**Kick-off: self-driving pavement sweeper**

Town cleansing crews and campus operators want a machine that sweeps footways and yards by itself while staff do other work. We will build 100 a year. It sells as a premium municipal machine, so reliability and safety come before purchase cost, but waste will not be forgiven.

**Work**
- Sweep a strip at least 800 mm wide at up to 4 km/h.
- Carry 60 kg of litter and grit, and at least 35 litres of water against dust.
- Run 5 hours on a charge at an average draw of 1,000 W.
- Use a 51.2 V battery, to suit the chargers already in the depots.

**Where it goes**
- Pass gates 1.1 m wide and ride on a trailer bed 1.9 m long.
- Stay under 1.2 m high, so that people can see over it.
- Weigh no more than 300 kg empty.
- Climb ramps of 12°.
- Keep all wheels on the ground where one side of the paving lies 40 mm out of line with the other.
- Work in rain and dust, protected to IP45, in air of up to 35 °C.

**People**
- It works among pedestrians. It must stop for them within 1 m from full speed on level ground, with safety functions to performance level d.
- It must hold itself on a slope without power, and still be movable by hand.
- One person empties it without tools and never lifts more than 25 kg at once.

**Making it**
We are a small vehicle builder. We and our regular suppliers cover machining, castings, forgings, sheet metal, tube work, welding, plastics and rubber moulding, printed parts, coating, electronics and final assembly. Buy proven drives, sensors and safety devices where they exist.

Please come back with a layout, the sizing behind it, and a frank list of what falls short.

---

## What the wheels must carry

Adding up the pieces gives about 342 kg empty, not 300. With 60 kg of litter and 40 of water I size for 442 kg. I allow for 70 % of that on the front axle, as when it brakes nose down, or 1.5 kN a wheel; I triple that for kerbs.

## Four choices that fix the layout

| Question | Chosen | Rejected, and why |
|---|---|---|
| Lifting litter | Roller throws it over its own top into a hopper | Suction: a slot 800 × 20 mm at 20 m/s passes 0.32 m³/s; at 3 kPa and 50 % efficiency that is 1.9 kW, against 1 kW for everything |
| Rear drive | Two hub motors | One axle with a 120 mm housing: its top, at 215 mm, lifts the bins by at least 90 mm and takes over 40 % of their depth below the filling edge |
| Front wheels | Steered and braked | Unbraked castors: rear wheels with 30 % of the weight and wet grip of 0.4 give 1.2 m/s²; an 8° slope pulls with 1.4 |
| Front axle | Rocks ±4° | Rigid: a 40 mm twist lifts a wheel. Over a 720 mm track, 4° takes up 50 mm |

From the nose back come disc brushes under the electronics, front axle under the water tank, roller under the battery, and the hopper between the rear wheels with filter and fan above it.

## Getting litter into the bins

Two 360 mm disc brushes at ±270 mm span 900 mm and leave 180 mm between them. The 500 mm roller covers that gap. At 800 rpm its tips run at π × 0.25 × 800/60 = 10.5 m/s; the rise of 0.44 m to the top of the hopper's mouth takes 2.9.

The roller head must lift for travel and sink as its bristles wear, 95 mm in all. It hangs on parallel links 170 mm long that lie level at half travel, so it drifts fore and aft by only 7 mm, which rubber lips follow.

The hopper is a drawer holding three loose bins. Its top seal lies on a 7° slope: squeezed 4.5 mm, it is free after 4.5/sin 7° = 37 mm of travel instead of rubbing all the way. The fan draws dust through a pleated filter, which a small vibrator cleans.

## Torque at each axis

| Axis | Needs | Has |
|---|---|---|
| Rear wheel, 12° | (442 × 9.81 × sin 12° + 2 % rolling) × 0.155/2 = 76 N·m | 75 rated, 180 peak |
| Steering, rolling, full lock | 0.7 × 1,500 N × 23 mm (tyre patch) = 24 N·m a wheel; the rods' levers make that 59 N·m in all | 60 rated, 120 peak |
| Disc brush | 50 N × 0.5 × 0.16 m = 4 N·m, press assumed | 7 |
| Roller | 60 N × 0.5 × 0.125 m = 4 N·m, press assumed | 6, through a 60:16 belt |
| Brush lift | 13 kg × 9.81 × 0.225 m = 29 N·m | 118 |
| Roller lift | 22 kg × 9.81 × 0.17 m = 37 N·m | 78 |

Both lift actuators lock themselves. Slots at their pins let brushes and roller ride up over bumps. The larger battery asked for below adds 18 kg, which takes the rear wheel to 80 N·m and the steering to 61, both just over rated but well within peak.

## Frame and axle strength

Rails are 40 × 40 × 2 tube. A nose of some 60 kg centred 0.4 m ahead of the axle puts 118 N·m into each, or 34 MPa on 3,470 mm³: about 100 MPa when tripled, against 235. Fatigue at the welds is still to be worked out.

Each front stub is 25 mm thick at its shoulder, 38 mm inside the wheel's middle: 1.5 kN × 38 mm / 1,534 mm³ = 37 MPa, or 111 tripled. A sideways skid adds 0.7 × 1.5 kN × 155 mm = 163 N·m, which makes 143 MPa against 325, the yield of S355 in 70 mm bar; hitting a kerb sideways is to be tested. These sums leave out the notch: the shoulder's corner is drawn sharp. It needs a fillet of up to 1 mm, the most that the bearing clears, and then a fatigue sum. The wheel runs on two sealed 6205 bearings.

## Materials and processes at 100 a year

| Pieces | Material and process | What that asks of the shape |
|---|---|---|
| Frame | S235 tube, sawn, welded, powder coated | Square ends |
| Brackets, deck, side frames | S235 sheet, laser cut, many bent | One thickness, straight bends |
| Beam top, knuckles, brake plates | S355, cut or turned, welded | Pin, bush and brake seats finished after welding |
| Roller hood and cheeks | Stainless 304 sheet | Bare metal against wet grit |
| Skin | ABS, mostly vacuum formed, painted; black polycarbonate face | 4 mm sheet, draft, trimmed edges |
| Hopper, bins, tank | HDPE, rotationally moulded | Fluted flat walls; foam and play take up the scatter |
| Wheel trims | ASA, injection moulded | 400 a year and small, so an aluminium tool is worth having |
| Service box, camera pods, flap | PA12, powder printed | No tool |
| Skirts | EPDM sheet, cut | Slotted for wear |

Injection tools for skin panels this large would not pay at 100 sets.

## Stopping for people

Every wheel has a spring-applied brake with a hand release, so it holds without power and can still be pushed. A released lever keeps the drives off.

The front brakes alone give 2 × 60/0.155 = 774 N, or 1.75 m/s². From 1.4 m/s, with 0.2 s of delay, that is 0.28 + 0.56 = 0.84 m.

Four safety radars, two stop buttons, a contact edge and guard switches on lid and hopper feed a two-channel relay. It opens the contactor and removes the drives' torque enable. Lidars and cameras navigate; they are not trusted with stopping.

## Power, cables and water

I buy the 100 Ah battery, drives, computer, relay, sensors, pump and valve. The two control boards and the lamp boards are our own. Drive cables run low along the side frames and signal looms above them, with free loops at brush arm, front beam and roller head. Cables enter the electronics box through split glands. An 8 mm hose feeds two nozzles at the disc brushes.

## Building and servicing it

1. Weld and coat the frame; hang in the roller head, then build the front axle and pin it in.
2. Fit hub motors and brush arm.
3. Fit electronics, tank, filter, fan and battery.
4. Slide in the hopper, hang the door and lay the looms.
5. Hang the panels, then the wheels; prove the stop circuit.

To empty it, unlock and open the door, pull the drawer 500 mm and lift out each bin. With the hopper lifted off, two wing screws free the filter. The roller brush is two half shells that drop off the shaft while the drive stays in place.

## Against the brief

| Target | Verdict |
|---|---|
| Sweep 800 mm | Met with the brushes set about 5 mm into the ground: they span 900 mm, but then lean 4.7°, as the arm tips them, and touch only with their front part, 2 × (270 + 135) = 810 mm wide. Under 4.5 mm they fall short, and worn ones lean up to 8° and need more, so how well the lift keeps the depth is to be tested |
| 4 km/h | Met: 86 rpm on 310 mm tyres is 5 km/h |
| 60 kg litter | Strength met: two runners rated 60 kg each. Room to be tested: only some 32 litres of the bins lie below the mouth, or 51 kg of dry grit at 1.6 kg/l, so the rest must heap up, and light litter fills them early |
| 35 litres water | Met, just: it holds 40, of which about 36 lie above the outlet. Two nozzles at 0.2 l/min use those in 90 minutes |
| 5 h at 1,000 W, 51.2 V | Missed as the battery ages: new and run flat, its 5.12 kWh gives 5.1 h, but only 4.1 h once aged to 80 %. Brushes, roller and fan at full rating draw 1,200 W, so real draw is to be tested. To last when aged, with a tenth in reserve, it must start with at least 5,000/(51.2 × 0.8 × 0.9) = 136 Ah, some 18 kg more. If no denser than this one, it takes 41 litres, and the bay holds 31: a denser pack or a higher bay is to be worked out. The voltage is met; do the depots' chargers have a plug with pilot contacts, and keep to the charge port's 20 A? |
| 1.1 m gate | Met: 900 mm over the brushes, about 920 over the tyres at full lock |
| 1.9 m long, 1.2 m high | Met: about 1.71 and 1.03 m |
| 300 kg empty | Missed: about 342, or 360 with the larger battery. Will the buyer take that, or pay for a lighter frame? |
| 12° ramp | Met on dry paving, where a grip of 0.7 holds 0.34 of the weight, within peak torque but just over continuous: how long the motors stand that is to be tested. Missed in the wet: with about half the weight on the rear wheels, a grip of 0.4 holds 0.20 of it, and the ramp takes 0.21. Driven front wheels would cure that, but the hub motors are too long to go outside the kingpins, so they need a new front axle, and add weight and cost: does the buyer want them? Above 8° it must keep its nose uphill: do the buyer's routes allow that? At the ramp's foot the bristles of the raised brushes still dip in by some 50 mm: to be tested, and if they jam, the brush arm needs more lift |
| 40 mm twist | Met: 50 |
| IP45 | Missed for the whole machine. Outside units and electronics box comply, save the contact edge, which is ordered without a rating so far and needs one that covers IP45. Busbars, the poles of battery and distributor, isolator lugs, fuse and contactor sit behind open panel seams and need sealed covers; how the cables enter these is to be worked out. The other units behind the seams are ordered sealed: the fan's motor to IP55, battery, isolator, distributor, vibrator, pump and valve to IP65, aerial and dry-run switch to IP67. The lamp boards are still to be potted, and their plugs filled with grease |
| 35 °C | To be tested: 65 W in 30 m³/h warms the box air by 7 K, and the relay allows 55 °C |
| Stop in 1 m | Met by calculation for people whom the radars see: 0.84 m, or 0.86 with the larger battery; to be tested. Missed for a fallen child whom they overlook |
| Performance level d | Radars are rated d; the whole chain is still to be assessed |
| Hold without power, push by hand | Holding is met. The front brakes alone would hold it up to 10° (774 N against 4,336 N × sin 10° = 753 N), but not quite with the larger battery (784 N). So the rear ones are ordered with 60 N·m at the wheel too: on 12° that makes 1,548 N in all against 901, or 938 with the larger battery. The releases let it be pushed: on the level 2 % rolling takes 87 N, but the drag of the motors' gears is to be tested. On a 12° ramp it would run away with 901 N, as the releases latch open; a safeguard is to be worked out |
| 25 kg lift, no tools | Missed unless the bins fill evenly, with 22 kg each; uneven filling is to be tested. Full of dry grit, an 18-litre bin weighs 18 × 1.6 + 2 = 31 kg, so we need more and smaller bins, sized for wet grit; whether cans and bottles still drop into them is to be tested |
| Cost | Not costed |

The contact edge is 11 mm deep and cannot stop the robot within its own squeeze; it only feels for low things the radars miss. One could be a fallen child, so the nose needs a safety-rated sensor that sees one at least 0.86 m ahead; which type does is to be tested.

The model that follows doesn't have the low sensor, rated contact edge, smaller bins, sealed covers, potted lamp boards, stub fillets, safeguard against running away and larger battery yet. They hold up its release, and so do the buyer's answers on weight and wet ramps.

design.py (build123d, millimetres) builds the pieces and their assembly, and ends with product, the parts list, where each made piece names the folder of its shop programs. Its other words: bodies: what moves as one, the first standing still; joins: how the copies of a body hold; joints: a tree, each at 0 in the pose drawn; stops: copies that meet at the end of a range; loops: pins that close a linkage; couples: gears, screws, belts and cables; rolls: how it runs on the floor; order: each copy with the way it comes from, and how far; show: about six seconds of the product at work; along: threaded on before the wire is fixed; bends: pressed aside as the other moves; carries: the load of its use; yearly: how many are made in a year; spec: the ratings, loads, sizes and flows of such a product; drives: what moves each axis; tools: tool points with their payload; harnesses: wires and cables with their ends, holds and runs, cut to length. Part 1 of 7:

FILE: design.py
"""Self-driving pavement sweeper. x runs back from the nose, y to its right, z up from the ground."""
import math
from contextlib import contextmanager
from functools import cache

from build123d import *


SIDES = (-1, 1)  # left, right
UP = (Align.CENTER, Align.CENTER, Align.MIN)
DOWN = (Align.CENTER, Align.CENTER, Align.MAX)
CLEAR = {3: 3.4, 4: 4.5, 5: 5.5, 6: 6.6, 8: 9, 10: 11}  # clearance holes by thread
BEND_R = {1.5: 2, 2: 2, 3: 4, 4: 5, 6: 8}  # inside bend radius by thickness
PITCH = {3: 0.5, 4: 0.7, 5: 0.8, 6: 1, 8: 1.25, 10: 1.5, 12: 1.75, 16: 2}


def ring_of(pcd, count, first=45, at=(0, 0)):
    angles = [math.radians(first + 360 * k / count) for k in range(count)]
    return [(at[0] + pcd / 2 * math.cos(a), at[1] + pcd / 2 * math.sin(a)) for a in angles]


def corners_of(width, height, at=(0, 0)):
    """The corners of a rectangle; two spots if it has no width or no height."""
    return sorted({(at[0] + u * width / 2, at[1] + v * height / 2) for u in SIDES for v in SIDES})


# Wheels
FRONT_X, REAR_X = 670, 1395
TYRE_D, RIM_D = 310, 203
AXLE_Z = TYRE_D / 2
WHEEL_Y, TYRE_W = 360, 90
WHEEL_FACE_Y, WHEEL_DISC_T, WHEEL_PCD, WHEEL_PILOT = 362, 8, 100, 68  # wheel flange 4 x 100
TRIM_D, TRIM_H, TRIM_T, TRIM_SCREW_R = 196, 44, 3, 48
CROSS_R, CROSS_W, CROSS_BAND = 80, 66, 12
WHEEL_TURNS = {FRONT_X: -15, REAR_X: 8}

# Body
LENGTH, WALL, GAP = 1700, 4, 4
SIDE_Y, FLARE = 405, 20
SILL_Z, WAIST_Z, LID_Z, SHOULDER_Z, ROOF_Z, BROW_Z = 100, 407, 845, 868, 978, 990
LID_GAP = 6
NOSE_SEAM_X, LID_SEAM_X = 448, 731
NOSE_R, BUMPER_R, HULL_R = 16, 10, 40
FACE_X, CHEEK_X, CREASE_X, BROW_X = 45, 163, 98, 203
FACE_Y = SIDE_Y - (CHEEK_X - FACE_X)
MASK_Y = 379  # where the black face ends
CHIN_Z, NOSE_Z, FACE_Z, KINK_Z = 160, 262, 338, 740
CREASE_Z, JOWL_Z, LEDGE_Z = 335, 388, 397
HUMP_X = (514, 568)
TAIL_X, TAIL_ROOF_X, CORNER, TUCK_Z = 1684, 1594, 48, 216
DOOR_Y, DOOR_Z = 300, 560
NOSE_SEAM = [(NOSE_SEAM_X, WAIST_Z), (360, 332), (352, SILL_Z)]
FRONT_SLANT = [(646, LID_Z), (777, WAIST_Z)]
REAR_SLANT = [(1530, LID_Z), (1240, WAIST_Z)]
TAIL_SEAM = [(1608, WAIST_Z), (1608, 372), (1518, 274)]
ARCH = (182, 153, 319, 85)  # half width at the sill and at the top, height, corner radius
ARCH_LIP = (198, 167, 343, 100)
ARCH_FOOT = (220, 194, 392, 135)
PANEL_RIM, PANEL_DRAFT = 9, 8
FLAP_X, FLAP_Z, FLAP_W, FLAP_H, FLAP_R = 548, 757, 152, 116, 12
BOSS_H = 15  # bonded bosses between panels and frame

# Shoulder fittings and lamps
FITTING_Z = 937
LIDAR_X, POD_X, STOP_X = 298, 396, 592
LIDAR_D, LIDAR_H, LIDAR_FEET, LIDAR_BASE_H, LIDAR_EAR_H, LIDAR_PCD = 80, 68, 84, 18, 8, 56
LIDAR_LEAD = 62  # from the lidar's axis back to its angled plug
POD_D, POD_H, POD_SCREWS = 68, 26, 48
STOP_Z, DISH_D, DISH_FLOOR_D, DISH_H, STOP_HOLE = 928, 82, 48, 9, 22.3
HEADLAMP_X, HEADLAMP_W = 117, 20
HEADLAMP_PATH = [(0, 528), (0, 414), (-74, 374)]  # along the corner facet, and height
INDICATOR_PATH = [(0, 594), (0, 554)]
TAIL_LAMP_Z, TAIL_LAMP_L, TAIL_LAMP_W = 625, 378, 28
LENS_T, LAMP_FRAME_T, BOARD_T = 8, 5, 1.6
SONAR_D, CAMERA_D, LOCK_D, BOND_LINE = 20, 22, 19, 0.15
FRONT_SONARS, FRONT_SONAR_Z = (-255, -85, 85, 255), 212
EDGE_Z, EDGE_LEAD_Y, DEPTH_CAMERA_Z, FRONT_CAMERA_Z = 176, -130, 620, 690
CORNER_SONAR, DOOR_LOCK = (322, 318), (-250, 490)  # y, z
TAIL_SONARS, TAIL_CAMERA, LID_LOCK = [(-120, 60), (120, 60)], (-40, 205), (-200, 205)  # on the rear panel
RADAR_W, RADAR_T, CORNER_RADAR, FACE_RADAR, TAIL_RADAR = 60, 22, (55, 265), (-100, 520), (0, 75)  # they look through the plastic skin
VENT_U, VENT_V, VENT_ROWS, VENT_PITCH = 95, 135, 5, 18

# Welded frame
TUBE, HOOP, TUBE_WALL = 40, 25, 2
FRAME_Z, RAIL_Y, RAIL_X = 420, 285, (80, 1635)
FRAME_TOP, FRAME_LOW, RAIL_IN, RAIL_OUT = FRAME_Z + TUBE / 2, FRAME_Z - TUBE / 2, RAIL_Y - TUBE / 2, RAIL_Y + TUBE / 2
CROSS_X, OUTRIGGER_X, HOOP_X = (87, 460, 860), (230, 460, 860, 1162, 1560), (460, 860, 1560)
LINING, THIN, SHEET, PLATE, LUG_T = 1.5, 2, 3, 6, 5
SIDE_FRAME_Y = SIDE_Y - WALL - BOSS_H - THIN  # its inner face
HOOP_Y, HOOP_LOW = SIDE_FRAME_Y - HOOP / 2, 810
HOOP_Z, HOOP_TOP = HOOP_LOW + HOOP / 2, HOOP_LOW + HOOP
DOOR_POST_X, DOOR_POST_LOW = RAIL_X[1] + HOOP / 2, 225
BULKHEAD_X = OUTRIGGER_X[3] + TUBE / 2
DECK_X, DECK_Y, DECK_Z = (110, BULKHEAD_X), 378, FRAME_TOP + THIN
FRONT_PLATE_X, CHIN_PLATE_X, CHIN_PLATE_Z = FACE_X + WALL + BOSS_H, WALL + BOSS_H, 168
ROOF_BOW_X, ROOF_BOW_Z, ROOF_BOSSES = (497, 682), 962, 40
GROMMET_D = 40
GROMMETS = [*[(x, s * 345) for x in (175, 385) for s in SIDES], (775, -335), (1005, -345)]
BRAKE_GROMMET_D, BRAKE_GROMMETS = 20, corners_of(0, 500, (612, 0))
CLINCH = {4: 5.4, 5: 6.4, 6: 8.7}  # holes of clinch nuts by thread
NOSE_STRUT_Y, NOSE_STRUT_W, NOSE_RIB_Y, CHEEK_STAY_Z = 275, 27, 255, 215
NOSE_STRUT = [(CHIN_PLATE_X + SHEET, 180), (178, FRAME_LOW)]  # its lower edge
GUSSET_X, GUSSET_LOW = (446, 875, 1170), 230

# Where the panels are held (x, z; y, z on the nose)
CHEEK_BOSSES, CHEEK_CLIPS = [(150, 200), (310, 200), (290, 370)], [(195, 700), (430, 560), (430, 780)]  # its screws are reached from below
QUARTER_BOSSES = [(500, 560), (690, 560), (500, 660), (645, 660)]
REAR_QUARTER_BOSSES = [(1420, 570), (1605, 570), (1600, 780)]
SILL_BOSSES = [(400, 200), (425, 335), (1582, 384)]
SILL_CLIPS = corners_of(200, 170, (1032, 245))
SIDE_PANEL_BOSSES, SIDE_PANEL_CLIPS = [(1090, 780), (1420, 780)], [(720, 780), (815, 480), (1225, 480)]  # its screws lie under the locked lid
FACE_BOSSES = corners_of(460, 340, (0, 540))
BUMPER_BOSSES = [(y, FRONT_SONAR_Z) for y in (-170, 0, 170)]
CORNER_BOSS_Y, CORNER_BOSS_Z = 322, (255, 380)
TAIL_BOSSES = corners_of(530, 130, (0, 105))
CLIP_HOLE, PANEL_SLIDE, SLIDE_GRIP = 8, 3, THIN + 0.2
# A long panel is fixed at one spot; its other fixings slide in slots that point there. 40 K moves the farthest by 2 mm against the steel
SLOT_ANGLES = {(x, z): math.degrees(math.atan2(z - fixed[1], x - fixed[0]))
               for fixed, spots in ((CHEEK_BOSSES[2], CHEEK_CLIPS), (SILL_CLIPS[1], SILL_BOSSES + SILL_CLIPS), (SIDE_PANEL_BOSSES[0], SIDE_PANEL_BOSSES + SIDE_PANEL_CLIPS))
               for x, z in spots if (x, z) != fixed}

# Front axle and steering
KINGPIN_Y, PIN_D, BUSH_D, BUSH_FLANGE = 290, 20, 23, 1.5
PIN_END_D, PIN_HEAD_D, PIN_HEAD = 14, 28, (-12.5, -0.5)
FORK_GAP, FORK_T, FORK_ROOT_Y, BEAM_W, WEB_T, WEB_X, WEB_Y = 60, 10, 236, 64, 4, 23, 245
FORK_TOP = AXLE_Z + FORK_GAP / 2 + FORK_T
FORK_END_W, FORK_END_Y, FORK_END_R = 40, KINGPIN_Y + 23, 22
HANGER_GAP, BEAM_BOSS_D, ROCK = 80, 36, 4
BEAM_BOSS_L, KNUCKLE_H = HANGER_GAP - 2 * BUSH_FLANGE - 0.8, FORK_GAP - 2 * BUSH_FLANGE - 0.6
BUFFER_Y, BUFFER_D, BUFFER_H = 70, 25, 20
BEAM_HANGER_Y, HEEL_Y, HEEL_H, HARD_STOP = 105, (93, 125), 20, 5.5
KNUCKLE_D, KNUCKLE_SPAN, HEAVY_WASHER_T = 70, (-20, 25), 6
BRAKE_D, BRAKE_L, BRAKE_SCREWS, BRAKE_DOWELS = 185, 36, ring_of(166, 3, 30), corners_of(WHEEL_PCD, 0)
BRAKE_BORE, BRAKE_SPIGOT, BRAKE_BLANK_T, BRAKE_DISC, RELEASE_AT, RELEASE_L = 72, 1.5, 8, (20, 25), (-36, -62), 40
BEARING_BORE, BEARING_D, BEARING_W, HUB_SPAN = 25, 52, 15, (-40, 10)  # 6205
STUB, KINGPIN_GRIP, BEAM_PIN_GRIP = WHEEL_FACE_Y - KINGPIN_Y, FORK_GAP + 2 * FORK_T, HANGER_GAP + 2 * PLATE
HUB_FLANGE_D, HUB_FLANGE_T, HUB_SPACER, EDGE = 124, 12, (BEARING_BORE + 0.4, 32, HUB_SPAN[1] - HUB_SPAN[0] - 2 * BEARING_W), 0.5
STEER_ARM, CRANK, CRANK_T, CRANK_SWING = (90, 15), (75, 16), 20, 30  # 35 degrees at the inner wheel, 26 at the outer
SERVO_X, SERVO_PCD, SERVO_PILOT, SERVO_SHAFT = 775, 70, 44, 20
BALL_W, ROD_END_L, ROD_END_GRIP = 14, 43, 16
BALL_Z = AXLE_Z - FORK_T / 2 - 2 - BALL_W / 2
TIE_ROD_SPAN = math.hypot(SERVO_X + CRANK[0] - FRONT_X - STEER_ARM[0], KINGPIN_Y - STEER_ARM[1] - CRANK[1])
TIE_ROD_L, TIE_ROD_THREAD = round(TIE_ROD_SPAN - 2 * (ROD_END_L - ROD_END_GRIP)), 30

# Rear drives
HUB_MOTOR_PCD, HUB_MOTOR_PILOT = 90, 40
HUB_MOTOR_L = WHEEL_FACE_Y - RAIL_IN - PLATE
MOTOR_HANGER_W, MOTOR_HANGER_FLANGE, TIE_BAR_LOW = 200, 36, 82
WHEELHOUSE_WALLS = ("Wheelhouse fore wall", "Wheelhouse aft wall")
WHEELHOUSE_Y, LINER_Z, ACCESS_D, LINER_HOLES = RAIL_IN + MOTOR_HANGER_FLANGE, 355, 14, corners_of(52, 0, (0, 303))

# Disc brushes
BRUSH_X, BRUSH_D = 235, 360
BRUSH_Y, BRUSH_TILT, BRUSH_H, BRUSH_PCD, BRUSH_SHAFT = 270, 4, 90, 66, 15
BRUSH_HUB_H, BRUSH_BEAM_H, BRUSH_BEAM_T, BRUSH_MOTOR_PCD, BRUSH_MOTOR_L = 32, 132, 4, 64, 140
ARM_PIVOT, ARM_Y, BRUSH_EYE, BRUSH_FLOAT = (460, 260), 150, (40, 175), (24, -28)  # the arm floats up through its whole lift
BRUSH_LIFT, BRUSH_WORN = 11.5, -4  # degrees of the arm: 50 mm up at the middle of a brush, and 28 down at its front as the bristles wear

# Roller head, raised as it travels
ROLLER_X, ROLLER_D, ROLLER_L, ROLLER_LIFT, ROLLER_SHAFT = 1030, 250, 500, 72, 20
ROLLER_Z = ROLLER_D / 2 + ROLLER_LIFT
HOOD_Y, CHEEK_T, HOOD_LOW = 255, 4, 112
CHEEK_Y = HOOD_Y + CHEEK_T
ROLLER_PRESS, ROLLER_WEAR = 3, 20  # further drop: a stripe 55 wide on the ground, and the wear of the bristles
HEAD_TRAVEL = ROLLER_LIFT + ROLLER_PRESS + ROLLER_WEAR  # the links lie level half way, so the head never leaves its seals
COLLAR_X, THROAT_X, HEAD_TOP, GUIDE_X = 977, 1160, 430, 1085
HOOD_PATH = [(893, 147), (893, 257), (COLLAR_X, 338), (COLLAR_X, HEAD_TOP)]  # at work its slope aims at the hopper's mouth
SEAL_GAP, SEAL_DROP, SEAL_Z = BULKHEAD_X - THROAT_X - THIN, 36, (366, 332)  # lips on chute and bulkhead
CHUTE_X, CHUTE_Y, CHUTE_LOW = COLLAR_X + SEAL_GAP, HOOD_Y - 2, 326
SHUTTER_Y = CHUTE_Y - THIN - 2
FINGER_T, FINGER_W, FINGER_LOW = 1, 25, ROLLER_LIFT + ROLLER_PRESS + 12  # the slit front skirt
SKIRT_T, SKIRT_LOW, SKIRT_SCREW_Z, FRONT_SKIRT_Z = 3, ROLLER_LIFT + ROLLER_PRESS + 4, 123, 158
SIDE_SKIRT_SCREWS, CROSS_SKIRT_SCREWS = (-110, -40, 40, 110), (-225, -75, 75, 225)
LINK_L, LINK_Z = 170, (246, 300)  # the links' pins on the head
LINK_RISE = math.degrees(math.asin(HEAD_TRAVEL / 2 / LINK_L))
LINK_X = ROLLER_X - LINK_L * math.cos(math.radians(LINK_RISE))
PIVOT_D, PIVOT_BUSH_D, PIVOT_GRIP, PIVOT_WASHER_T = 12, 14, 8, 2
LINK_Y = CHEEK_Y + PIVOT_WASHER_T + 1.5
HANGER_Y = LINK_Y + PLATE + 1.5
ROCK_SHAFT_L, ROCK_THREAD, ROCK_DRILL = 2 * (LINK_Y + PLATE), 22, 30
ROCK_SHAFT_D, LIFT_LEVER, LIFT_FLOAT, LIFT_Y, LIFT_LUG_X = 25, 110, 15, -170, 650
ACTUATOR_L, ACTUATOR_EYE, LUG_DROP = 185, 8, 26  # pin to pin when drawn in; the stroke is 75
LONG_FORK = 26  # more on the brush actuator, for the slot of its lug
BELT_PITCH, PULLEY_TEETH, BELT_SPAN, BELT_ANGLE = 5, (60, 16), 201.96, 120  # HTD 5M, a belt of 120 teeth
PULLEY_Y, PULLEY_L, PULLEY_BORES = 294, 28, (15, 8)
ROLLER_MOTOR_PCD, ROLLER_MOTOR_L, FLANGE_BOLTS, DRIVE_BOLTS = 66, 165, 90, [(0, y) for y in (-200, 0, 200)]
GUARD_X, GUARD_Y, GUARD_SCREWS = 1092, 326, [(1118, 165), (1118, 235)]

# Hopper, filter and fan
HOPPER_X, HOPPER_Z, HOPPER_Y, HOPPER_LEDGE = (1192, 1652), (125, 520), (228, 256), 300
HOPPER_MID, ROTO_WALL, HOPPER_TRAVEL = sum(HOPPER_X) / 2, 5, 500
# The hopper's top and its seat fall toward the front, so the gasket between them is free after 37 mm of the drawer's travel
WEDGE, AIRWAY, AIRWAY_BAND, AIRWAY_BULB, AIRWAY_GAP, AIRWAY_CLIP = 7, (414, 448), 16, 14.5, 10, 2
HOPPER_TOP = Plane(Pos(HOPPER_MID, 0, HOPPER_Z[1] - (HOPPER_X[1] - HOPPER_MID) * math.tan(math.radians(WEDGE))) * Rot(0, -WEDGE, 0))
SEAT_X, SEAT_Y, SEAT_WINDOW = (1186, 1686), 242, (364, 432, 22)  # the window's length, width and middle
FLUTE_R, FLUTE_DEPTH, FLUTE_PITCH = 60, 4, 150  # stiffening of the flat walls of hopper, bins and tank
BIN_STOP_Z, BIN_STOP_DEPTH = 205, 20  # a deep flute in each end wall of the hopper centres the bins
MOUTH = (410, 84, 395)  # width, height, middle
MOUTH_SILL, SPOUT_END, SPOUT_ROOM, VANE_ANGLE = MOUTH[2] - MOUTH[1] / 2, 1245, 6, 11
HOPPER_MOUTH = (MOUTH[0] + 2 * SPOUT_ROOM, MOUTH[1] + SPOUT_ROOM, MOUTH[2] - SPOUT_ROOM / 2)
# Three bins of 18 litres stand in the hopper, with 26 mm to spare across it. They take 60 kg of grit, or 22 kg to lift with each bin
BIN_L, BIN_W, BIN_WALL, BIN_R, BIN_PITCH, BIN_NOTCH = 394, 140, 3, 8, 146, 32
BIN_Z = HOPPER_Z[0] + ROTO_WALL + FLUTE_DEPTH
BIN_SILL = MOUTH_SILL - 8 - BIN_Z
BIN_HANDLE_D, BIN_HANDLE_Z, BIN_FLANK, BIN_GROOVE = 20, 315, 30, (30, 5)  # the groove's width and depth
BIN_HANDLE_L, BIN_HANDLE_THREAD, BIN_HANDLE_DRILL = BIN_W - 2 * (BIN_GROOVE[1] + BIN_WALL), 15, 20
RUNNER_X, RUNNER_Z, RUNNER_L, RUNNER_W, RUNNER_H, RUNNER_BACK = 1415, 276, 450, 19, 35, 5
RUNNER_SCREWS = [(u, 0) for u in (-165, -140, 140, 165)]
CRADLE_Y, CRADLE_H, CRADLE_PLAY = RAIL_IN - LUG_T - RUNNER_W, 45, 6
CRADLE_END = RUNNER_X + RUNNER_SCREWS[-1][0] + 20
BEARER, BEARER_X = (50, 15), [HOPPER_MID + s * FLUTE_PITCH / 2 for s in SIDES]
FAN_X, FILTER, FILTER_H, FILTER_RIM, FILTER_BRIM, FILTER_BOX_H = 1407, 360, 70, 8, 30, 140
GASKET_T, GASKET_GAP = 12, 8  # foam, squeezed by a third
FILTER_Z = HOPPER_Z[1] + GASKET_GAP
BRIDGE_Z = FILTER_Z + FILTER_RIM + SHEET  # its top
FILTER_SCREWS, FILTER_SWING = corners_of(0, FILTER + 40, (160, 0)), 20
HOOK_X, HOOK_Y = FAN_X - FILTER / 2 - FILTER_BRIM + 7, 150  # where the filter's front rim lies
FAN_INLET, FAN_PCD, FAN_H = 140, 180, 90
FAN_Z = BRIDGE_Z + FILTER_BOX_H + GASKET_GAP
DUCT, DUCT_X = (100, 80), (FAN_X + 150, 1662)
PLEAT_TOP, SHAKER_Y, SHAKER_SCREWS, SHAKER_AXIS = 64, -80, 58, 28  # its screws' heads lie between the pleats
SHAKER_Z, SHAKER_MOUNTS = FILTER_Z + PLEAT_TOP + THIN, corners_of(316, 0)
HANDLE_Z, HANDLE_SPAN, HANDLE_H = 430, 120, 34

# Battery, tank and electrics
BAY_Y = 235  # half width of battery and tank
BATTERY_X, BATTERY_L, BATTERY_H = 1018, 265, 240
PAD_T, PAD_GAP = 10, 7
SHELF_Z = DECK_Z + BATTERY_H + PAD_GAP + SHEET
FOOT_SCREW_Y = 259
TANK_X, TANK_H, FILLER, FILLER_D = (485, 845), 264, (790, 120), 48
STRAP_X, STRAP_W, STRAP_SEAT, TANK_PLAY = (560, 720), 30, 6, 2.5
TERMINAL_X, TERMINAL_H, BUSBAR, BUSBAR_T = 918, 55, 63, 3
POLE_Y, FUSE_Y, TERMINALS, CHARGE_POLE, DATA_POLE, SPRING_WASHER_T = 200, -112, 50, (-100, 120), (-100, 78), 2
DISTRIBUTOR_X, PILLARS, PILLAR_H = 1052, corners_of(0, 300, (950, 0)), 80
DRIVE_AT = (1245, 484)
BOX_X, BOX_L, BOX_W, BOX_H, BOX_BRIMS, DAMPER_H = 280, 290, 600, 142, (14, 28), 20
BOX_Z = DECK_Z + DAMPER_H + THIN  # its floor
DAMPERS, COVER_SCREWS = corners_of(230, 480), corners_of(200, BOX_W + 38)
COMPUTER_AT, CONVERTER_AT, RELAY_AT = (-20, 0), (-60, 165), (-65, -170)
CONTROLLER_AT, CONTROLLER = (50, -165), (100, 120)
SWITCH_BOARD_AT, SWITCH_BOARD = (50, 160), (110, 130)
STANDOFF_H = 10
SOUNDER_AT, SOUNDER_FEET = (290, 170), corners_of(0, 76)
WATER_Y, WATER_Z, OUTLET_X, PUMP_X, VALVE_X, NOZZLE = 325, 475, 800, 660, 505, (48, 215)
SERVICE_Y, SERVICE_BOX = 345, (136, 100)  # floor of the box behind the flap
SERVICE_SCREWS = [(-38, -58), (42, -58), (76, 15)]
SOCKET_AT, ISOLATOR_AT, RESET_AT, RESET_D = (-30, -20), (32, 0), (-30, 26), 16

# Lid, door and flap
LID_HINGE, LID_SWING = (391, 862), 75  # y, z
STRUT_TOP, STRUT_FOOT, STRUT_TUBE = (292, 924), (83, 850), 180
LID_REST_Y, LID_REST_Z = -372, HOOP_TOP + 20
DOOR_HINGE, DOOR_HINGE_Z, DOOR_SWING, DOOR_BAR_Y = (1682, 281), (245, 500), 98, (-230, 205)
FLAP_HINGE, FLAP_SWING = (-67, -9), 92  # from the middle of the flap's face
LOCK_L, CAM_L, CAM_T = 25, 40, 2
RIB_X = HOOP_X[1:]
FLAP_MAGNET, LID_SWITCH_X, LID_SWITCH, HOPPER_SWITCH, SWITCH_HOLE = (64, -30), 829, (2 - HOOP_Y, 870), (1500, 480), 12.5
MAGNET_HEAD, MAGNET_L, SWITCH_GAP = 3, 12, 5  # the guard switches are sure to close within 12 mm

# Screws into deck, shelf and box
FOOT_SCREWS = [(x, s * FOOT_SCREW_Y) for x in (*STRAP_X, BATTERY_X - 100, BATTERY_X + 100) for s in SIDES]
DECK_NUTS = FOOT_SCREWS + [(BOX_X + u, v) for u, v in DAMPERS]
PUMP_FEET, VALVE_FEET = corners_of(70, 0, (0, 38)), corners_of(24, 0, (0, 26))
PUMP_SCREWS = [(x + u, WATER_Y + v) for x, feet in ((PUMP_X, PUMP_FEET), (VALVE_X, VALVE_FEET)) for u, v in feet]
SOUNDER_SCREWS = [(SOUNDER_AT[0] + u, SOUNDER_AT[1] + v) for u, v in SOUNDER_FEET]
FUSE_FEET, CONTACTOR_FEET, DISTRIBUTOR_FEET = corners_of(0, 90), corners_of(0, 94), corners_of(90, 216)
SHELF_SCREWS = [(x + u, y + v) for (x, y), feet in (((TERMINAL_X, FUSE_Y), FUSE_FEET), ((TERMINAL_X, 0), CONTACTOR_FEET), ((DISTRIBUTOR_X, 0), DISTRIBUTOR_FEET))
                for u, v in feet]
COMPUTER_FEET, CONVERTER_FEET, RELAY_FEET = corners_of(124, 56), corners_of(0, 124), corners_of(0, 124)
UNIT_SCREWS = [(x + u, y + v) for (x, y), feet in ((COMPUTER_AT, COMPUTER_FEET), (CONVERTER_AT, CONVERTER_FEET), (RELAY_AT, RELAY_FEET)) for u, v in feet]

# Bought units
BRUSH_TUFTS, ROLLER_ROWS, SENSOR_L, FOOT_T, GRUB_Z = 36, 8, 28, 4, 29.4
SHOULDER_SCREWS = {6: (5, 7, 10, 4.5, 3), 8: (6, 11, 13, 5.5, 4), 12: (10, 16, 18, 8, 6)}  # thread, its length, head, its height, key
STRUT_SHUT, STRUT_PISTON = math.dist(STRUT_TOP, STRUT_FOOT), 36
STRUT_STROKE = (Vector(LID_HINGE) + (Vector(STRUT_TOP) - Vector(LID_HINGE)).rotate(Axis.Z, -LID_SWING) - Vector(STRUT_FOOT)).length - STRUT_SHUT
DISTRIBUTOR_POSTS = [(TERMINAL_X + BUSBAR - DISTRIBUTOR_X, y) for y in (-TERMINALS / 2, TERMINALS / 2, 75)]  # unswitched, switched, minus
FORE, AFT, LEFT, RIGHT, ABOVE, BELOW = (-1, 0, 0), (1, 0, 0), (0, -1, 0), (0, 1, 0), (0, 0, 1), (0, 0, -1)
SOCKET_D = {"M23": 23, "M17": 17, "M12": 12, "M8": 8, "SMA": 6, "USB-C": 13, "Micro-Fit": 18, "lead": 15, "fitting": 15}
PORTS = {  # sockets of each unit: plug, middle of the mouth, way out
    "Hub motor stator": {"lead": ("lead", (0, 70, 21 - HUB_MOTOR_L), RIGHT), "feedback": ("lead", (0, 70, 8 - HUB_MOTOR_L), RIGHT)},
    "Brake stator": {"coil": ("M8 4", (0, 71, -8), BELOW)},
    "Steering servo": {"bus": ("M17 6", (37, -37, 145), (1, -1, 0))},
    "Brush motor": {"bus": ("M17 6", (47, 0, BRUSH_MOTOR_L - 18), AFT)},
    "Roller motor": {"bus": ("M17 6", (0, 0, ROLLER_MOTOR_L + 8), ABOVE)},
    "Actuator": {"lead": ("lead", (38, -26, 34), LEFT)},
    "Fan housing": {"bus": ("M17 6", (-62, 0, FAN_H + 35), FORE)},
    "Shaker": {"power": ("lead", (0, -46, SHAKER_AXIS), LEFT)},
    "Traction drive": {"supply": ("M23 8", (-58, 0, 24), FORE), "motor": ("M23 6", (58, 0, 22), AFT), "feedback": ("M12 8", (58, 0, 50), AFT)},
    "Battery": {"charge": ("M23 4", (*CHARGE_POLE, 3), ABOVE), "data": ("M12 8", (*DATA_POLE, 3), ABOVE)},
    "Contactor": {"coil": ("M8 4", (-19, 0, TERMINAL_H + 2), ABOVE)},
    "Charge socket": {"lead": ("lead", (0, 0, -38), BELOW)},
    "Reset switch": {"lead": ("lead", (0, 0, -36), BELOW)},
    "Distributor": {"left brush": ("M17 6", (-68, -108, 25), LEFT), "steering": ("M17 6", (-22, -108, 25), LEFT), "roller": ("M17 6", (18, -108, 25), LEFT),
                    "left drive": ("M23 6", (68, -108, 25), LEFT), "right brush": ("M17 6", (-68, 108, 25), RIGHT), "supply": ("M12 power 4", (-22, 108, 25), RIGHT),
                    "bus": ("M12 5", (18, 108, 25), RIGHT), "right drive": ("M23 6", (68, 108, 25), RIGHT), "fan": ("M17 6", (60, 0, TERMINAL_H + 2), ABOVE)},
    "Computer": {"rear camera": ("SMA", (63, -68, 36), AFT), "left lidar": ("M12 8", (63, -42, 36), AFT), "left camera": ("SMA", (63, -16, 36), AFT),
                 "right camera": ("SMA", (63, 16, 36), AFT), "right lidar": ("M12 8", (63, 42, 36), AFT),
                 "satellite": ("SMA", (63, 68, 45), AFT), "mobile": ("SMA", (63, 68, 25), AFT),
                 "front camera": ("SMA", (-63, -45, 36), FORE), "depth": ("USB-C", (-63, 45, 36), FORE), "control": ("Micro-Fit 2x3", (-20, -70, 70), ABOVE)},
    "Safety relay": {"left stop": ("Micro-Fit 2x9", (20, 0, 48), ABOVE), "right stop": ("Micro-Fit 2x3", (-20, 35, 48), ABOVE),
                     "hopper": ("Micro-Fit 2x4", (20, -35, 48), ABOVE), "brakes": ("Micro-Fit 2x4", (-20, 10, 48), ABOVE), "radar": ("Micro-Fit 2x2", (-20, -15, 48), ABOVE),
                     "edge": ("Micro-Fit 2x5", (-20, -40, 48), ABOVE), "supply": ("Micro-Fit 2x5", (20, 35, 48), ABOVE)},
    "Converter": {"in": ("Micro-Fit 2x1", (23, 40, 48), ABOVE), "24 V": ("Micro-Fit 2x2", (23, 0, 48), ABOVE), "12 V": ("Micro-Fit 2x3", (23, -40, 48), ABOVE)},
    "Sounder": {"power": ("M8 3", (-36, 0, 17), FORE)},
    "Box fan": {"lead": ("lead", (-30, 30, -12), BELOW)},
    "Nozzle": {"left": ("fitting", (0, -16, 12), LEFT), "right": ("fitting", (0, 16, 12), RIGHT)},
    "Tank outlet": {"out": ("fitting", (-25, 0, WATER_Y - BAY_Y), FORE), "sensor": ("M8 3", (0, -25, 45), LEFT)},
    "Pump": {"in": ("fitting", (58, 0, WATER_Z - DECK_Z), AFT), "out": ("fitting", (-58, 0, WATER_Z - DECK_Z), FORE), "power": ("M8 3", (-25, 0, 69), ABOVE)},
    "Water valve": {"in": ("fitting", (24, 0, WATER_Z - DECK_Z), AFT), "out": ("fitting", (-24, 0, WATER_Z - DECK_Z), FORE), "power": ("M8 3", (0, 0, 84), ABOVE)},
}

# Split glands close round the finished cables, and seal them in the walls of the electronics box and the rear wheelhouses. Where several cables share one, their
# braid ends outside it, and each is bedded in the sealant that fills its cup
GLANDS = {"Loom gland": (40, 15), "Small loom gland": (40, 11.5), "Lead gland": (20, 5.8), "Cable gland": (20, 4), "Coax gland": (20, 3),
          "Motor gland": (40, 10), "Feedback gland": (40, 6)}  # hole, bore
GLAND_L, GLAND_CUP, POTTED = 7, 28, {"Loom gland": "Loom potting", "Small loom gland": "Small loom potting"}
BOX_FRONT, BOX_REAR, BOX_SIDE, ENTRY_Z = BOX_X - BOX_L / 2 - THIN, BOX_X + BOX_L / 2 + THIN, BOX_W / 2 + THIN, BOX_Z + 36
ENTRIES = {  # name and side: gland, its spot on the outside, the way out
    **{("roof entry", s): (gland, (BOX_REAR, s * 42, ENTRY_Z), AFT) for s, gland in zip(SIDES, GLANDS)},
    **{("tail entry", s): ("Loom gland", (BOX_REAR, s * 262, ENTRY_Z), AFT) for s in SIDES},
    **{("brake entry", s): ("Cable gland", (385, s * BOX_SIDE, 575), (0, s, 0)) for s in SIDES},
    **{("lamp entry", s): ("Cable gland", (235, s * BOX_SIDE, 560), (0, s, 0)) for s in SIDES},
    **{("nose entry", s): (gland, (175, s * BOX_SIDE, ENTRY_Z), (0, s, 0)) for s, gland in zip(SIDES, ("Loom gland", "Lead gland"))},
    **{("camera entry", s): (gland, (BOX_FRONT, s * 45, ENTRY_Z), FORE) for s, gland in zip(SIDES, ("Coax gland", "Cable gland"))},
    ("radar entry", -1): ("Cable gland", (BOX_FRONT, -195, 560), FORE), ("sounder entry", 1): ("Cable gland", (205, BOX_SIDE, 525), RIGHT)}
LINER_ENTRIES = {(name, s): (gland, (REAR_X + u, s * y, LINER_Z + THIN), ABOVE)
                 for s in SIDES for name, gland, (u, y) in zip(("feedback entry", "motor entry"), ("Feedback gland", "Motor gland"), LINER_HOLES)}
# A filter fan blows 30 m3/h through the electronics box, from corner to corner: 65 W warm that air by 7 K
BOX_VENT, BOX_VENTS = 82, {"Box fan": ((BOX_FRONT, 150, 530), FORE, LEFT), "Box outlet": ((BOX_REAR, -150, 530), AFT, RIGHT)}
SHAKER_ENTRY = {("shaker entry", -1): ("Cable gland", (FAN_X, -FILTER / 2 - 2 - THIN, SHAKER_Z + SHAKER_AXIS), LEFT)}

# Slots for cable ties: u, v and the cable's angle
LOOM_Z, POWER_Z, CHIN_LOOM_Z, TIE_TAB_H, RING_T = 497, 456, 325, 14, 1.5
SIDE_TIES = {"loom 1": (700, LOOM_Z, 0), "loom 2": (960, LOOM_Z, 0), "loom 3": (1110, LOOM_Z, 0), "loom 4": (1260, LOOM_Z, 0), "loom 5": (1410, LOOM_Z, 0),
             "power 1": (575, POWER_Z, 0), "power 2": (740, POWER_Z, 0), "eaves": (690, 797, 0)}
CHIN_TIES = {"chin 1": (-260, CHIN_LOOM_Z, 0), "chin 2": (-170, CHIN_LOOM_Z, 0), "chin 3": (25, CHIN_LOOM_Z, 0), "chin 4": (195, CHIN_LOOM_Z, 0),
             "lift": (170, 385, 0), "camera": (-50, 610, 90)}
DECK_TIES = {"deck": (895, 345, 0), "deck hose": (300, 320, 0)}
BRIDGE_TIE = (1295, -262, 0)
SHAKER_PLUG = (BRIDGE_TIE[0] + 70, BRIDGE_TIE[1], BRIDGE_Z + 6)
PAIRED_TABS = {  # welded tie tabs: foot, the way they stand, the cable's way
    "hoop 1": ((HOOP_X[0], 110, HOOP_LOW), BELOW, RIGHT), "hoop 2": ((HOOP_X[0], 200, HOOP_LOW), BELOW, RIGHT),
    "axle": ((FRONT_X - HANGER_GAP / 2, BRAKE_GROMMETS[1][1], FRAME_Z - 4), FORE, ABOVE),
    "tail": ((OUTRIGGER_X[-1], 345, FRAME_TOP), ABOVE, AFT), "door post": ((RAIL_X[1], RAIL_Y, 580), FORE, RIGHT)}
SINGLE_TABS = {"rail": ((942, -RAIL_Y, FRAME_LOW), BELOW, RIGHT),
               **{name: ((HOOP_X[1] - HOOP / 2, y, HOOP_Z), FORE, RIGHT) for name, y in (("bay 1", -200), ("bay 2", -10))},
               **{name: ((HOOP_X[1], y, HOOP_TOP), ABOVE, RIGHT) for name, y in (("bay 3", -260), ("bay 4", -100))}}
TABS = {**{(name, s): [(x, s * y, z) for x, y, z in tab] for name, tab in PAIRED_TABS.items() for s in SIDES}, **{(name, 0): tab for name, tab in SINGLE_TABS.items()}}


# ---------------------------------------------------------------- sketches and places

def outline(corners):
    """A sketch through corners (u, v), or (u, v, radius) where one is rounded."""
    turning = sum(a[0] * b[1] - a[1] * b[0] for a, b in zip(corners, [*corners[1:], corners[0]]))
    with BuildSketch() as sketch:
        Polygon(*[c[:2] for c in (corners if turning > 0 else corners[::-1])], align=None)
        for u, v, *radius in corners:
            if radius:
                fillet(sketch.vertices().sort_by_distance((u, v, 0))[0], radius[0])
    return sketch.sketch


def both_sides(half):
    """The corners of an outline that is symmetric about u = 0, from those of its right half."""
    return [*half, *[(-u, *rest) for u, *rest in half[::-1]]]


def grown(shape, amount):
    with BuildSketch() as sketch:
        add(shape)
        offset(amount=amount, kind=Kind.INTERSECTION)
    return sketch.sketch


def beside(path, distance):
    """The polyline that runs at a distance to the left of a path."""
    ways = [(Vector(b) - Vector(a)).normalized() for a, b in zip(path, path[1:])]
    lefts = [Vector(-way.Y, way.X) for way in ways]
    mitres = [(a + b) / (1 + a.dot(b)) for a, b in zip([lefts[0], *lefts], [*lefts, lefts[-1]])]
    return [tuple(Vector(point) + mitre * distance)[:2] for point, mitre in zip(path, mitres)]


def bent(path, t, radius=None):
    """The section of a bent sheet that lies to the left of a path."""
    radius = radius or BEND_R[t]
    near, far = list(path), beside(path, t)
    for k, (a, b, c) in enumerate(zip(path, path[1:], path[2:]), 1):
        turns_left = (Vector(b) - Vector(a)).cross(Vector(c) - Vector(b)).Z > 0
        near[k] = (*near[k], radius + t * turns_left)
        far[k] = (*far[k], radius + t * (not turns_left))
    return outline(near + far[::-1])


def stroke(path, width, radius=30):
    """A band with round ends along a path, whose middle line turns with the radius."""
    with BuildSketch() as sketch:
        add(bent(beside(path, -width / 2), width, radius - width / 2))
        with Locations(path[0], path[-1]):
            Circle(width / 2)
    return sketch.sketch


def lever(a, radius_a, b, radius_b):
    """Two round ends joined by their tangents."""
    span = Vector(b) - Vector(a)
    lean = math.degrees(math.acos((radius_a - radius_b) / span.length))
    left, right = (span.normalized().rotate(Axis.Z, s * lean) for s in SIDES)
    corners = (Vector(a) + left * radius_a, Vector(b) + left * radius_b, Vector(b) + right * radius_b, Vector(a) + right * radius_a)
    with BuildSketch() as sketch:
        with BuildLine():
            Line(corners[0], corners[1])
            ThreePointArc(corners[1], Vector(b) + span.normalized() * radius_b, corners[2])
            Line(corners[2], corners[3])
            ThreePointArc(corners[3], Vector(a) - span.normalized() * radius_a, corners[0])
        make_face()
    return sketch.sketch


def pad(sketch, plane, start, end, mode=Mode.ADD):
    """Extrudes a sketch in the part being built, between two distances from its plane."""
    extrude(plane.offset(start) * sketch, amount=end - start, dir=plane.z_dir, mode=mode)


def drill(plane, spots, d, start=-2000, end=2000):
    """Holes square to a plane in the part being built: right through, or between two distances from it."""
    with Locations(*[plane.location * Pos(u, v, start) for u, v in spots]):
        Cylinder(d / 2, end - start, align=UP, mode=Mode.SUBTRACT)


def boss(plane, spots, d, start, end):
    """Round bosses square to a plane on the part being built, between two distances from it."""
    with Locations(*[plane.location * Pos(u, v, start) for u, v in spots]):
        Cylinder(d / 2, end - start, align=UP)


def turned(profile, mode=Mode.ADD):
    """Revolves corners (radius, z) about z in the part being built."""
    revolve(Plane.XZ * outline(profile), Axis.Z, mode=mode)


def window(u0, v0, u1, v1, radius=0):
    return outline([(u, v, radius) if radius else (u, v) for u, v in ((u0, v0), (u1, v0), (u1, v1), (u0, v1))])


def plate(width, height, radius=0, at=(0, 0)):
    return window(at[0] - width / 2, at[1] - height / 2, at[0] + width / 2, at[1] + height / 2, radius)


def facing(at, z_way, x_way=None):
    """The place at a point with its z along a way."""
    x_way = x_way or ((0, 1, 0) if abs(Vector(z_way).normalized().X) > 0.99 else (1, 0, 0))
    return Plane(at, x_dir=x_way, z_dir=z_way).location


def on(places, spots, z=0, flip=False):
    """Places at spots (u, v) and a height on each of some places; flip turns them upside down."""
    return [place * Pos(u, v, z) * Rot(180 * flip, 0, 0) for place in places for u, v in spots]


def other_hand(piece, plane=Plane.XZ):
    with BuildPart() as part:
        mirror(piece, about=plane)
    return part.part


CENTRE = [(0, 0)]
PLAN, SIDE_VIEW, END_VIEW = Plane.XY, Plane.XZ, Plane.YZ  # their distances run up, to the left and to the rear


# ---------------------------------------------------------------- the skin

def facet(a, b, c):
    """The plane through three points of the right half, facing away from the middle of the body."""
    normal = (Vector(b) - Vector(a)).cross(Vector(c) - Vector(a))
    return Plane(a, z_dir=normal if normal.dot(Vector(a) - Vector(400, 0, 300)) > 0 else -normal)


def crosswise(a, b):
    """The facet through two points (x, z) that runs straight across the body."""
    return facet((a[0], 0, a[1]), (b[0], 0, b[1]), (a[0], 1, a[1]))


FLANK = Plane((0, SIDE_Y, 0), z_dir=(0, 1, 0))
SHOULDER = Plane((0, SIDE_Y, SHOULDER_Z), z_dir=(0, 1, 1))
TAIL = crosswise((LENGTH, DOOR_Z), (TAIL_X, SHOULDER_Z))
TAIL_SLOPE = crosswise((TAIL_X, SHOULDER_Z + 12), (TAIL_ROOF_X, ROOF_Z))
TAIL_CORNER = facet((LENGTH - CORNER, SIDE_Y, WAIST_Z), (LENGTH, SIDE_Y - CORNER, WAIST_Z), (TAIL_X - CORNER, SIDE_Y, SHOULDER_Z))
TAIL_AT = facing((LENGTH, 0, DOOR_Z), TAIL.z_dir)  # on the rear panel: u to the right, v up from the door


def shoulders(x, z=FITTING_Z):
    """A place on each slanting shoulder of the roof, z outward."""
    return [facing((x, s * (SIDE_Y + SHOULDER_Z - z), z), (0, s, 1)) for s in SIDES]


def faceted(low, high, facets, radius, inset):
    """A block from low to high (x, z), cut by the facets on both sides, with rounded edges; inset gives its inner face."""
    with BuildPart() as body:
        pad(window(*low, *high), SIDE_VIEW, -SIDE_Y, SIDE_Y)
        for plane in facets:
            at, way = plane.origin, plane.z_dir
            for s in SIDES if abs(way.Y) > 1e-6 else (1,):
                split(bisect_by=Plane((at.X, s * at.Y, at.Z), z_dir=(way.X, s * way.Y, way.Z)).offset(-radius), keep=Keep.BOTTOM)
        offset(amount=radius - inset, kind=Kind.ARC)
    return body.part


@cache
def head_form(inset):
    return faceted((0, 200), (HUMP_X[0], 1100), [
        FLANK, SHOULDER,
        crosswise((FACE_X, FACE_Z), (FACE_X, KINK_Z)),
        crosswise((FACE_X, KINK_Z), (BROW_X, BROW_Z)),
        crosswise((BROW_X, BROW_Z), (NOSE_SEAM_X, BROW_Z)),
        facet((FACE_X, FACE_Y, KINK_Z), (CHEEK_X, SIDE_Y, KINK_Z), (CHEEK_X, SIDE_Y, JOWL_Z)),
        facet((FACE_X, FACE_Y, KINK_Z), (CHEEK_X, SIDE_Y, KINK_Z), (CHEEK_X + 62, SIDE_Y, SHOULDER_Z)),
    ], NOSE_R, inset)


@cache
def chin_form(inset):
    bevel = SIDE_Y - MASK_Y
    ledge_top, ledge_foot = (CHEEK_X - bevel, MASK_Y, LEDGE_Z), (CREASE_X - bevel, MASK_Y, LEDGE_Z - JOWL_Z + CREASE_Z)
    return faceted((-50, 40), (HUMP_X[0], 450), [
        FLANK,
        crosswise((0, CHIN_Z), (0, NOSE_Z)),
        crosswise((0, NOSE_Z), (FACE_X, FACE_Z)),
        facet((0, SIDE_Y - CREASE_X, NOSE_Z), (CREASE_X, SIDE_Y, NOSE_Z), (CREASE_X, SIDE_Y, CREASE_Z)),
        facet(ledge_top, ledge_foot, (FACE_X, FACE_Y, FACE_Z)),
        facet((CREASE_X, SIDE_Y, CREASE_Z), (CHEEK_X, SIDE_Y, JOWL_Z), ledge_top),
    ], BUMPER_R, inset)


@cache
def nose_form(inset):
    with BuildPart() as body:
        add(head_form(inset))
        add(chin_form(inset))
    return body.part


@cache
def hull_form(inset):
    return faceted((280, 40), (LENGTH + 50, 1100), [
        FLANK, SHOULDER, TAIL, TAIL_SLOPE, TAIL_CORNER,
        crosswise((LID_SEAM_X, ROOF_Z), (TAIL_ROOF_X, ROOF_Z)),
        crosswise((LENGTH, TUCK_Z), (LENGTH, DOOR_Z)),
        crosswise((LENGTH, TUCK_Z), (LENGTH - 40, SILL_Z)),
        facet((LENGTH - CORNER, SIDE_Y, WAIST_Z), (LENGTH, SIDE_Y - CORNER, WAIST_Z), (LENGTH - CORNER, SIDE_Y, TUCK_Z)),
    ], HULL_R, inset)


def arch(x, sizes, less=0):
    """The outline of a wheel arch about x, which runs on to the ground."""
    low, high, top, radius = sizes
    at_ground = low + (low - high) * SILL_Z / (top - SILL_Z)
    return Pos(x, 0) * outline(both_sides([(at_ground - less, 0), (high - less, top - 0.6 * less, radius - less)]))


@cache
def flare_form(x, inset):
    """The swelling round a left wheel arch, blended into a slab of the flank."""
    with BuildPart() as body:
        pad(window(x - 300, -20, x + 300, WAIST_Z + 30), SIDE_VIEW, SIDE_Y - 30, SIDE_Y - inset)
        loft([SIDE_VIEW.offset(SIDE_Y - inset) * arch(x, ARCH_FOOT, 0.3 * inset), SIDE_VIEW.offset(SIDE_Y + FLARE - inset) * arch(x, ARCH_LIP, 0.3 * inset)], ruled=True)
        for y, radius in ((SIDE_Y + FLARE, 18 - inset), (SIDE_Y, 22 + inset)):
            level = body.edges().filter_by_position(Axis.Y, inset - y - 0.01, inset - y + 0.01)
            fillet([e for e in level if abs(e.center().X - x) < 280 and 1 < e.center().Z < WAIST_Z], radius)
        pad(window(x - 245, SILL_Z - 25, min(x + 238, REAR_X + 227), WAIST_Z + 10), SIDE_VIEW, 0, 500, Mode.INTERSECT)
    return body.part


@cache
def skirt_form(inset):
    with BuildPart() as body:
        add(hull_form(inset))
        for x in (FRONT_X, REAR_X):
            add(flare_form(x, inset))
    return body.part


@cache
def roof_form(inset):
    with BuildPart() as body:
        add(faceted((NOSE_SEAM_X - 60, 700), (LID_SEAM_X + 60, 1100), [FLANK, SHOULDER, crosswise((0, ROOF_Z), (LENGTH, ROOF_Z))], HULL_R, inset))
        add(faceted((NOSE_SEAM_X - 50, 948), (LID_SEAM_X, 1100), [
            SHOULDER, crosswise((0, BROW_Z), (LENGTH, BROW_Z)), crosswise((HUMP_X[0], BROW_Z), (HUMP_X[1], ROOF_Z - 4))], NOSE_R, inset))
        with Locations(*on(shoulders(STOP_X, STOP_Z), CENTRE, -DISH_H - inset)):  # dishes of the stop buttons
            Cone(DISH_FLOOR_D / 2 + inset / 4, DISH_D - DISH_FLOOR_D / 2 + inset / 4, 2 * DISH_H, align=UP, mode=Mode.SUBTRACT)
        fillet([edge for edge in body.edges() if edge.is_closed and edge.radius > DISH_D / 2 - 1], 20 - inset)
    return body.part


@cache
def shell(form):
    with BuildPart() as skin:
        add(form(0))
        add(form(WALL), mode=Mode.SUBTRACT)
    return skin.part


def headlamp_at(s):
    """On a front corner facet, z outward: v is the height, u runs rearward on the left and forward on the right."""
    return facing((HEADLAMP_X, s * (FACE_Y + HEADLAMP_X - FACE_X), 0), (-1, s, 0), (-s, -1, 0))


def tail_lamp_at(s):
    """On a rear corner facet at the middle of the lamp, u upward and z outward."""
    rise = Vector(TAIL_X - LENGTH, 0, SHOULDER_Z - WAIST_Z)
    way = TAIL_CORNER.z_dir
    middle = Vector(LENGTH - CORNER / 2, s * (SIDE_Y - CORNER / 2), WAIST_Z) + rise * ((TAIL_LAMP_Z - WAIST_Z) / rise.Z)
    return facing(middle, (way.X, s * way.Y, way.Z), rise)

def make_face_panel():
    edge = MASK_Y - GAP / 2
    with BuildPart() as face:
        add(shell(head_form))
        pad(outline(both_sides([(FACE_Y, FACE_Z + 3), (edge, LEDGE_Z + 2), (edge, 1100)])), END_VIEW, 0, NOSE_SEAM_X - GAP / 2, Mode.INTERSECT)
        for s in SIDES:
            for path in (HEADLAMP_PATH, INDICATOR_PATH):
                pad(stroke([(-s * u, v) for u, v in path], HEADLAMP_W + 0.6), Plane(headlamp_at(s)), -10, 5, Mode.SUBTRACT)
        for lidar, pod in zip(shoulders(LIDAR_X), shoulders(POD_X)):
            drill(Plane(lidar), corners_of(LIDAR_FEET, LIDAR_FEET), 12, -10, 5)
            drill(Plane(lidar), [(LIDAR_LEAD, 0)], 18, -10, 5)
            drill(Plane(pod), CENTRE, CAMERA_D + 2, -10, 5)
            drill(Plane(pod), corners_of(0, POD_SCREWS), CLEAR[4], -10, 5)
        pad(plate(92, 27, 12, (0, DEPTH_CAMERA_Z)), END_VIEW, 0, 60, Mode.SUBTRACT)
        drill(END_VIEW, [(0, FRONT_CAMERA_Z)], CAMERA_D + 0.5, 0, 60)
    return face.part


def make_bumper():
    edge, crease = MASK_Y - GAP / 2, SIDE_Y - 7
    with BuildPart() as bumper:
        add(shell(chin_form))
        pad(outline(both_sides([(SIDE_Y - CREASE_X, CHIN_Z, 30), (crease, 124), (crease, CREASE_Z - 8), (edge, CREASE_Z + 1, 8),
                                (edge, LEDGE_Z - 8), (FACE_Y, FACE_Z - 4, 30)])), END_VIEW, -10, CHEEK_X, Mode.INTERSECT)
        drill(END_VIEW, [(y, FRONT_SONAR_Z) for y in FRONT_SONARS], SONAR_D + 0.5)
        drill(END_VIEW, [(EDGE_LEAD_Y, EDGE_Z)], 10)  # lead of the contact edge
    return bumper.part


@cache
def make_left_cheek():
    knee, hip, foot = NOSE_SEAM
    with BuildPart() as cheek:
        add(shell(nose_form))
        seams = outline([(NOSE_SEAM_X, 950), knee, (*hip, 40), (foot[0], SILL_Z - GAP / 2), (260, SILL_Z - GAP / 2), (CREASE_X - 1, 120),
                         (CREASE_X - 1, CREASE_Z - 2, 6), (FACE_X, CREASE_Z + 15), (FACE_X, 950)])
        pad(grown(seams, -GAP / 2), SIDE_VIEW, MASK_Y + GAP / 2, 500, Mode.INTERSECT)
    return cheek.part


def make_right_cheek():
    return other_hand(make_left_cheek())


def aerial_cover_seam():
    return outline([(x, y, *r) for y, x, *r in both_sides([(MASK_Y, NOSE_SEAM_X - 50), (MASK_Y, 545, 10), (316, 545, 20), (280, HUMP_X[0] - 6, 20)])])


def make_aerial_cover():
    with BuildPart() as cover:
        add(shell(roof_form))
        pad(grown(aerial_cover_seam(), -1), PLAN, LID_Z, 1100, Mode.INTERSECT)
        split(bisect_by=END_VIEW.offset(NOSE_SEAM_X + GAP / 2))
    return cover.part


def make_roof():
    with BuildPart() as roof:
        add(shell(roof_form))
        pad(window(NOSE_SEAM_X + GAP / 2, -500, LID_SEAM_X - GAP / 2, 500), PLAN, LID_Z + LID_GAP / 2, 1100, Mode.INTERSECT)
        pad(grown(aerial_cover_seam(), 1), PLAN, LID_Z, 1100, Mode.SUBTRACT)
        for dish in shoulders(STOP_X, STOP_Z):
            drill(Plane(dish), CENTRE, STOP_HOLE, -20, 0)  # IEC 60947-5-1 mounting hole
    return roof.part


def make_lid():
    with BuildPart() as lid:
        add(shell(hull_form))
        pad(window(LID_SEAM_X + GAP / 2, -500, LENGTH, 500), PLAN, LID_Z + LID_GAP / 2, 1100, Mode.INTERSECT)
    return lid.part


def tray_form(seams, inset, depth=PANEL_RIM):
    """A flat left panel between its seams, with a drafted rim turned inward."""
    slope = math.tan(math.radians(PANEL_DRAFT))
    foot = grown(outline([(x, min(z, LID_Z - (LID_GAP - GAP) / 2), 12) for x, z in seams]), -GAP / 2 - inset + (depth - PANEL_RIM) * slope)
    with BuildPart() as body:
        extrude(SIDE_VIEW.offset(SIDE_Y - depth) * foot, amount=depth - inset, taper=PANEL_DRAFT)
        fillet(body.edges().group_by(Axis.Y)[0], WALL + 2 - inset)
    return body.part


SIDE_PANEL_SEAMS = [*FRONT_SLANT, *REAR_SLANT[::-1]]
QUARTER_SEAMS = [(NOSE_SEAM_X, LID_Z), (NOSE_SEAM_X, WAIST_Z), *FRONT_SLANT[::-1]]


def tray(seams):
    with BuildPart() as panel:
        add(tray_form(seams, 0))
        add(tray_form(seams, WALL, PANEL_RIM + 1), mode=Mode.SUBTRACT)
    return panel.part


def make_left_side_panel():
    return tray(SIDE_PANEL_SEAMS)


def make_right_side_panel():
    return other_hand(tray(SIDE_PANEL_SEAMS))


def make_left_front_quarter():
    with BuildPart() as panel:
        add(tray(QUARTER_SEAMS))
        pad(plate(FLAP_W + 6, FLAP_H + 6, FLAP_R - 2, (FLAP_X, FLAP_Z)), SIDE_VIEW, 0, 500, Mode.SUBTRACT)
    return panel.part


def make_right_front_quarter():
    return other_hand(tray(QUARTER_SEAMS))


@cache
def make_left_rear_quarter():
    (top_x, _), foot = REAR_SLANT
    top = LID_Z - (LID_GAP - GAP) / 2
    with BuildPart() as panel:
        add(shell(hull_form))
        pad(grown(outline([(top_x, top, 8), (*foot, 6), (LENGTH + 50, WAIST_Z), (LENGTH + 50, top)]), -GAP / 2), SIDE_VIEW, DOOR_Y + GAP / 2, 500, Mode.INTERSECT)
        pad(plate(TAIL_LAMP_L + 0.6, TAIL_LAMP_W + 0.6, 10.3), Plane(tail_lamp_at(-1)), -10, 5, Mode.SUBTRACT)
    return panel.part


def make_right_rear_quarter():
    return other_hand(make_left_rear_quarter())
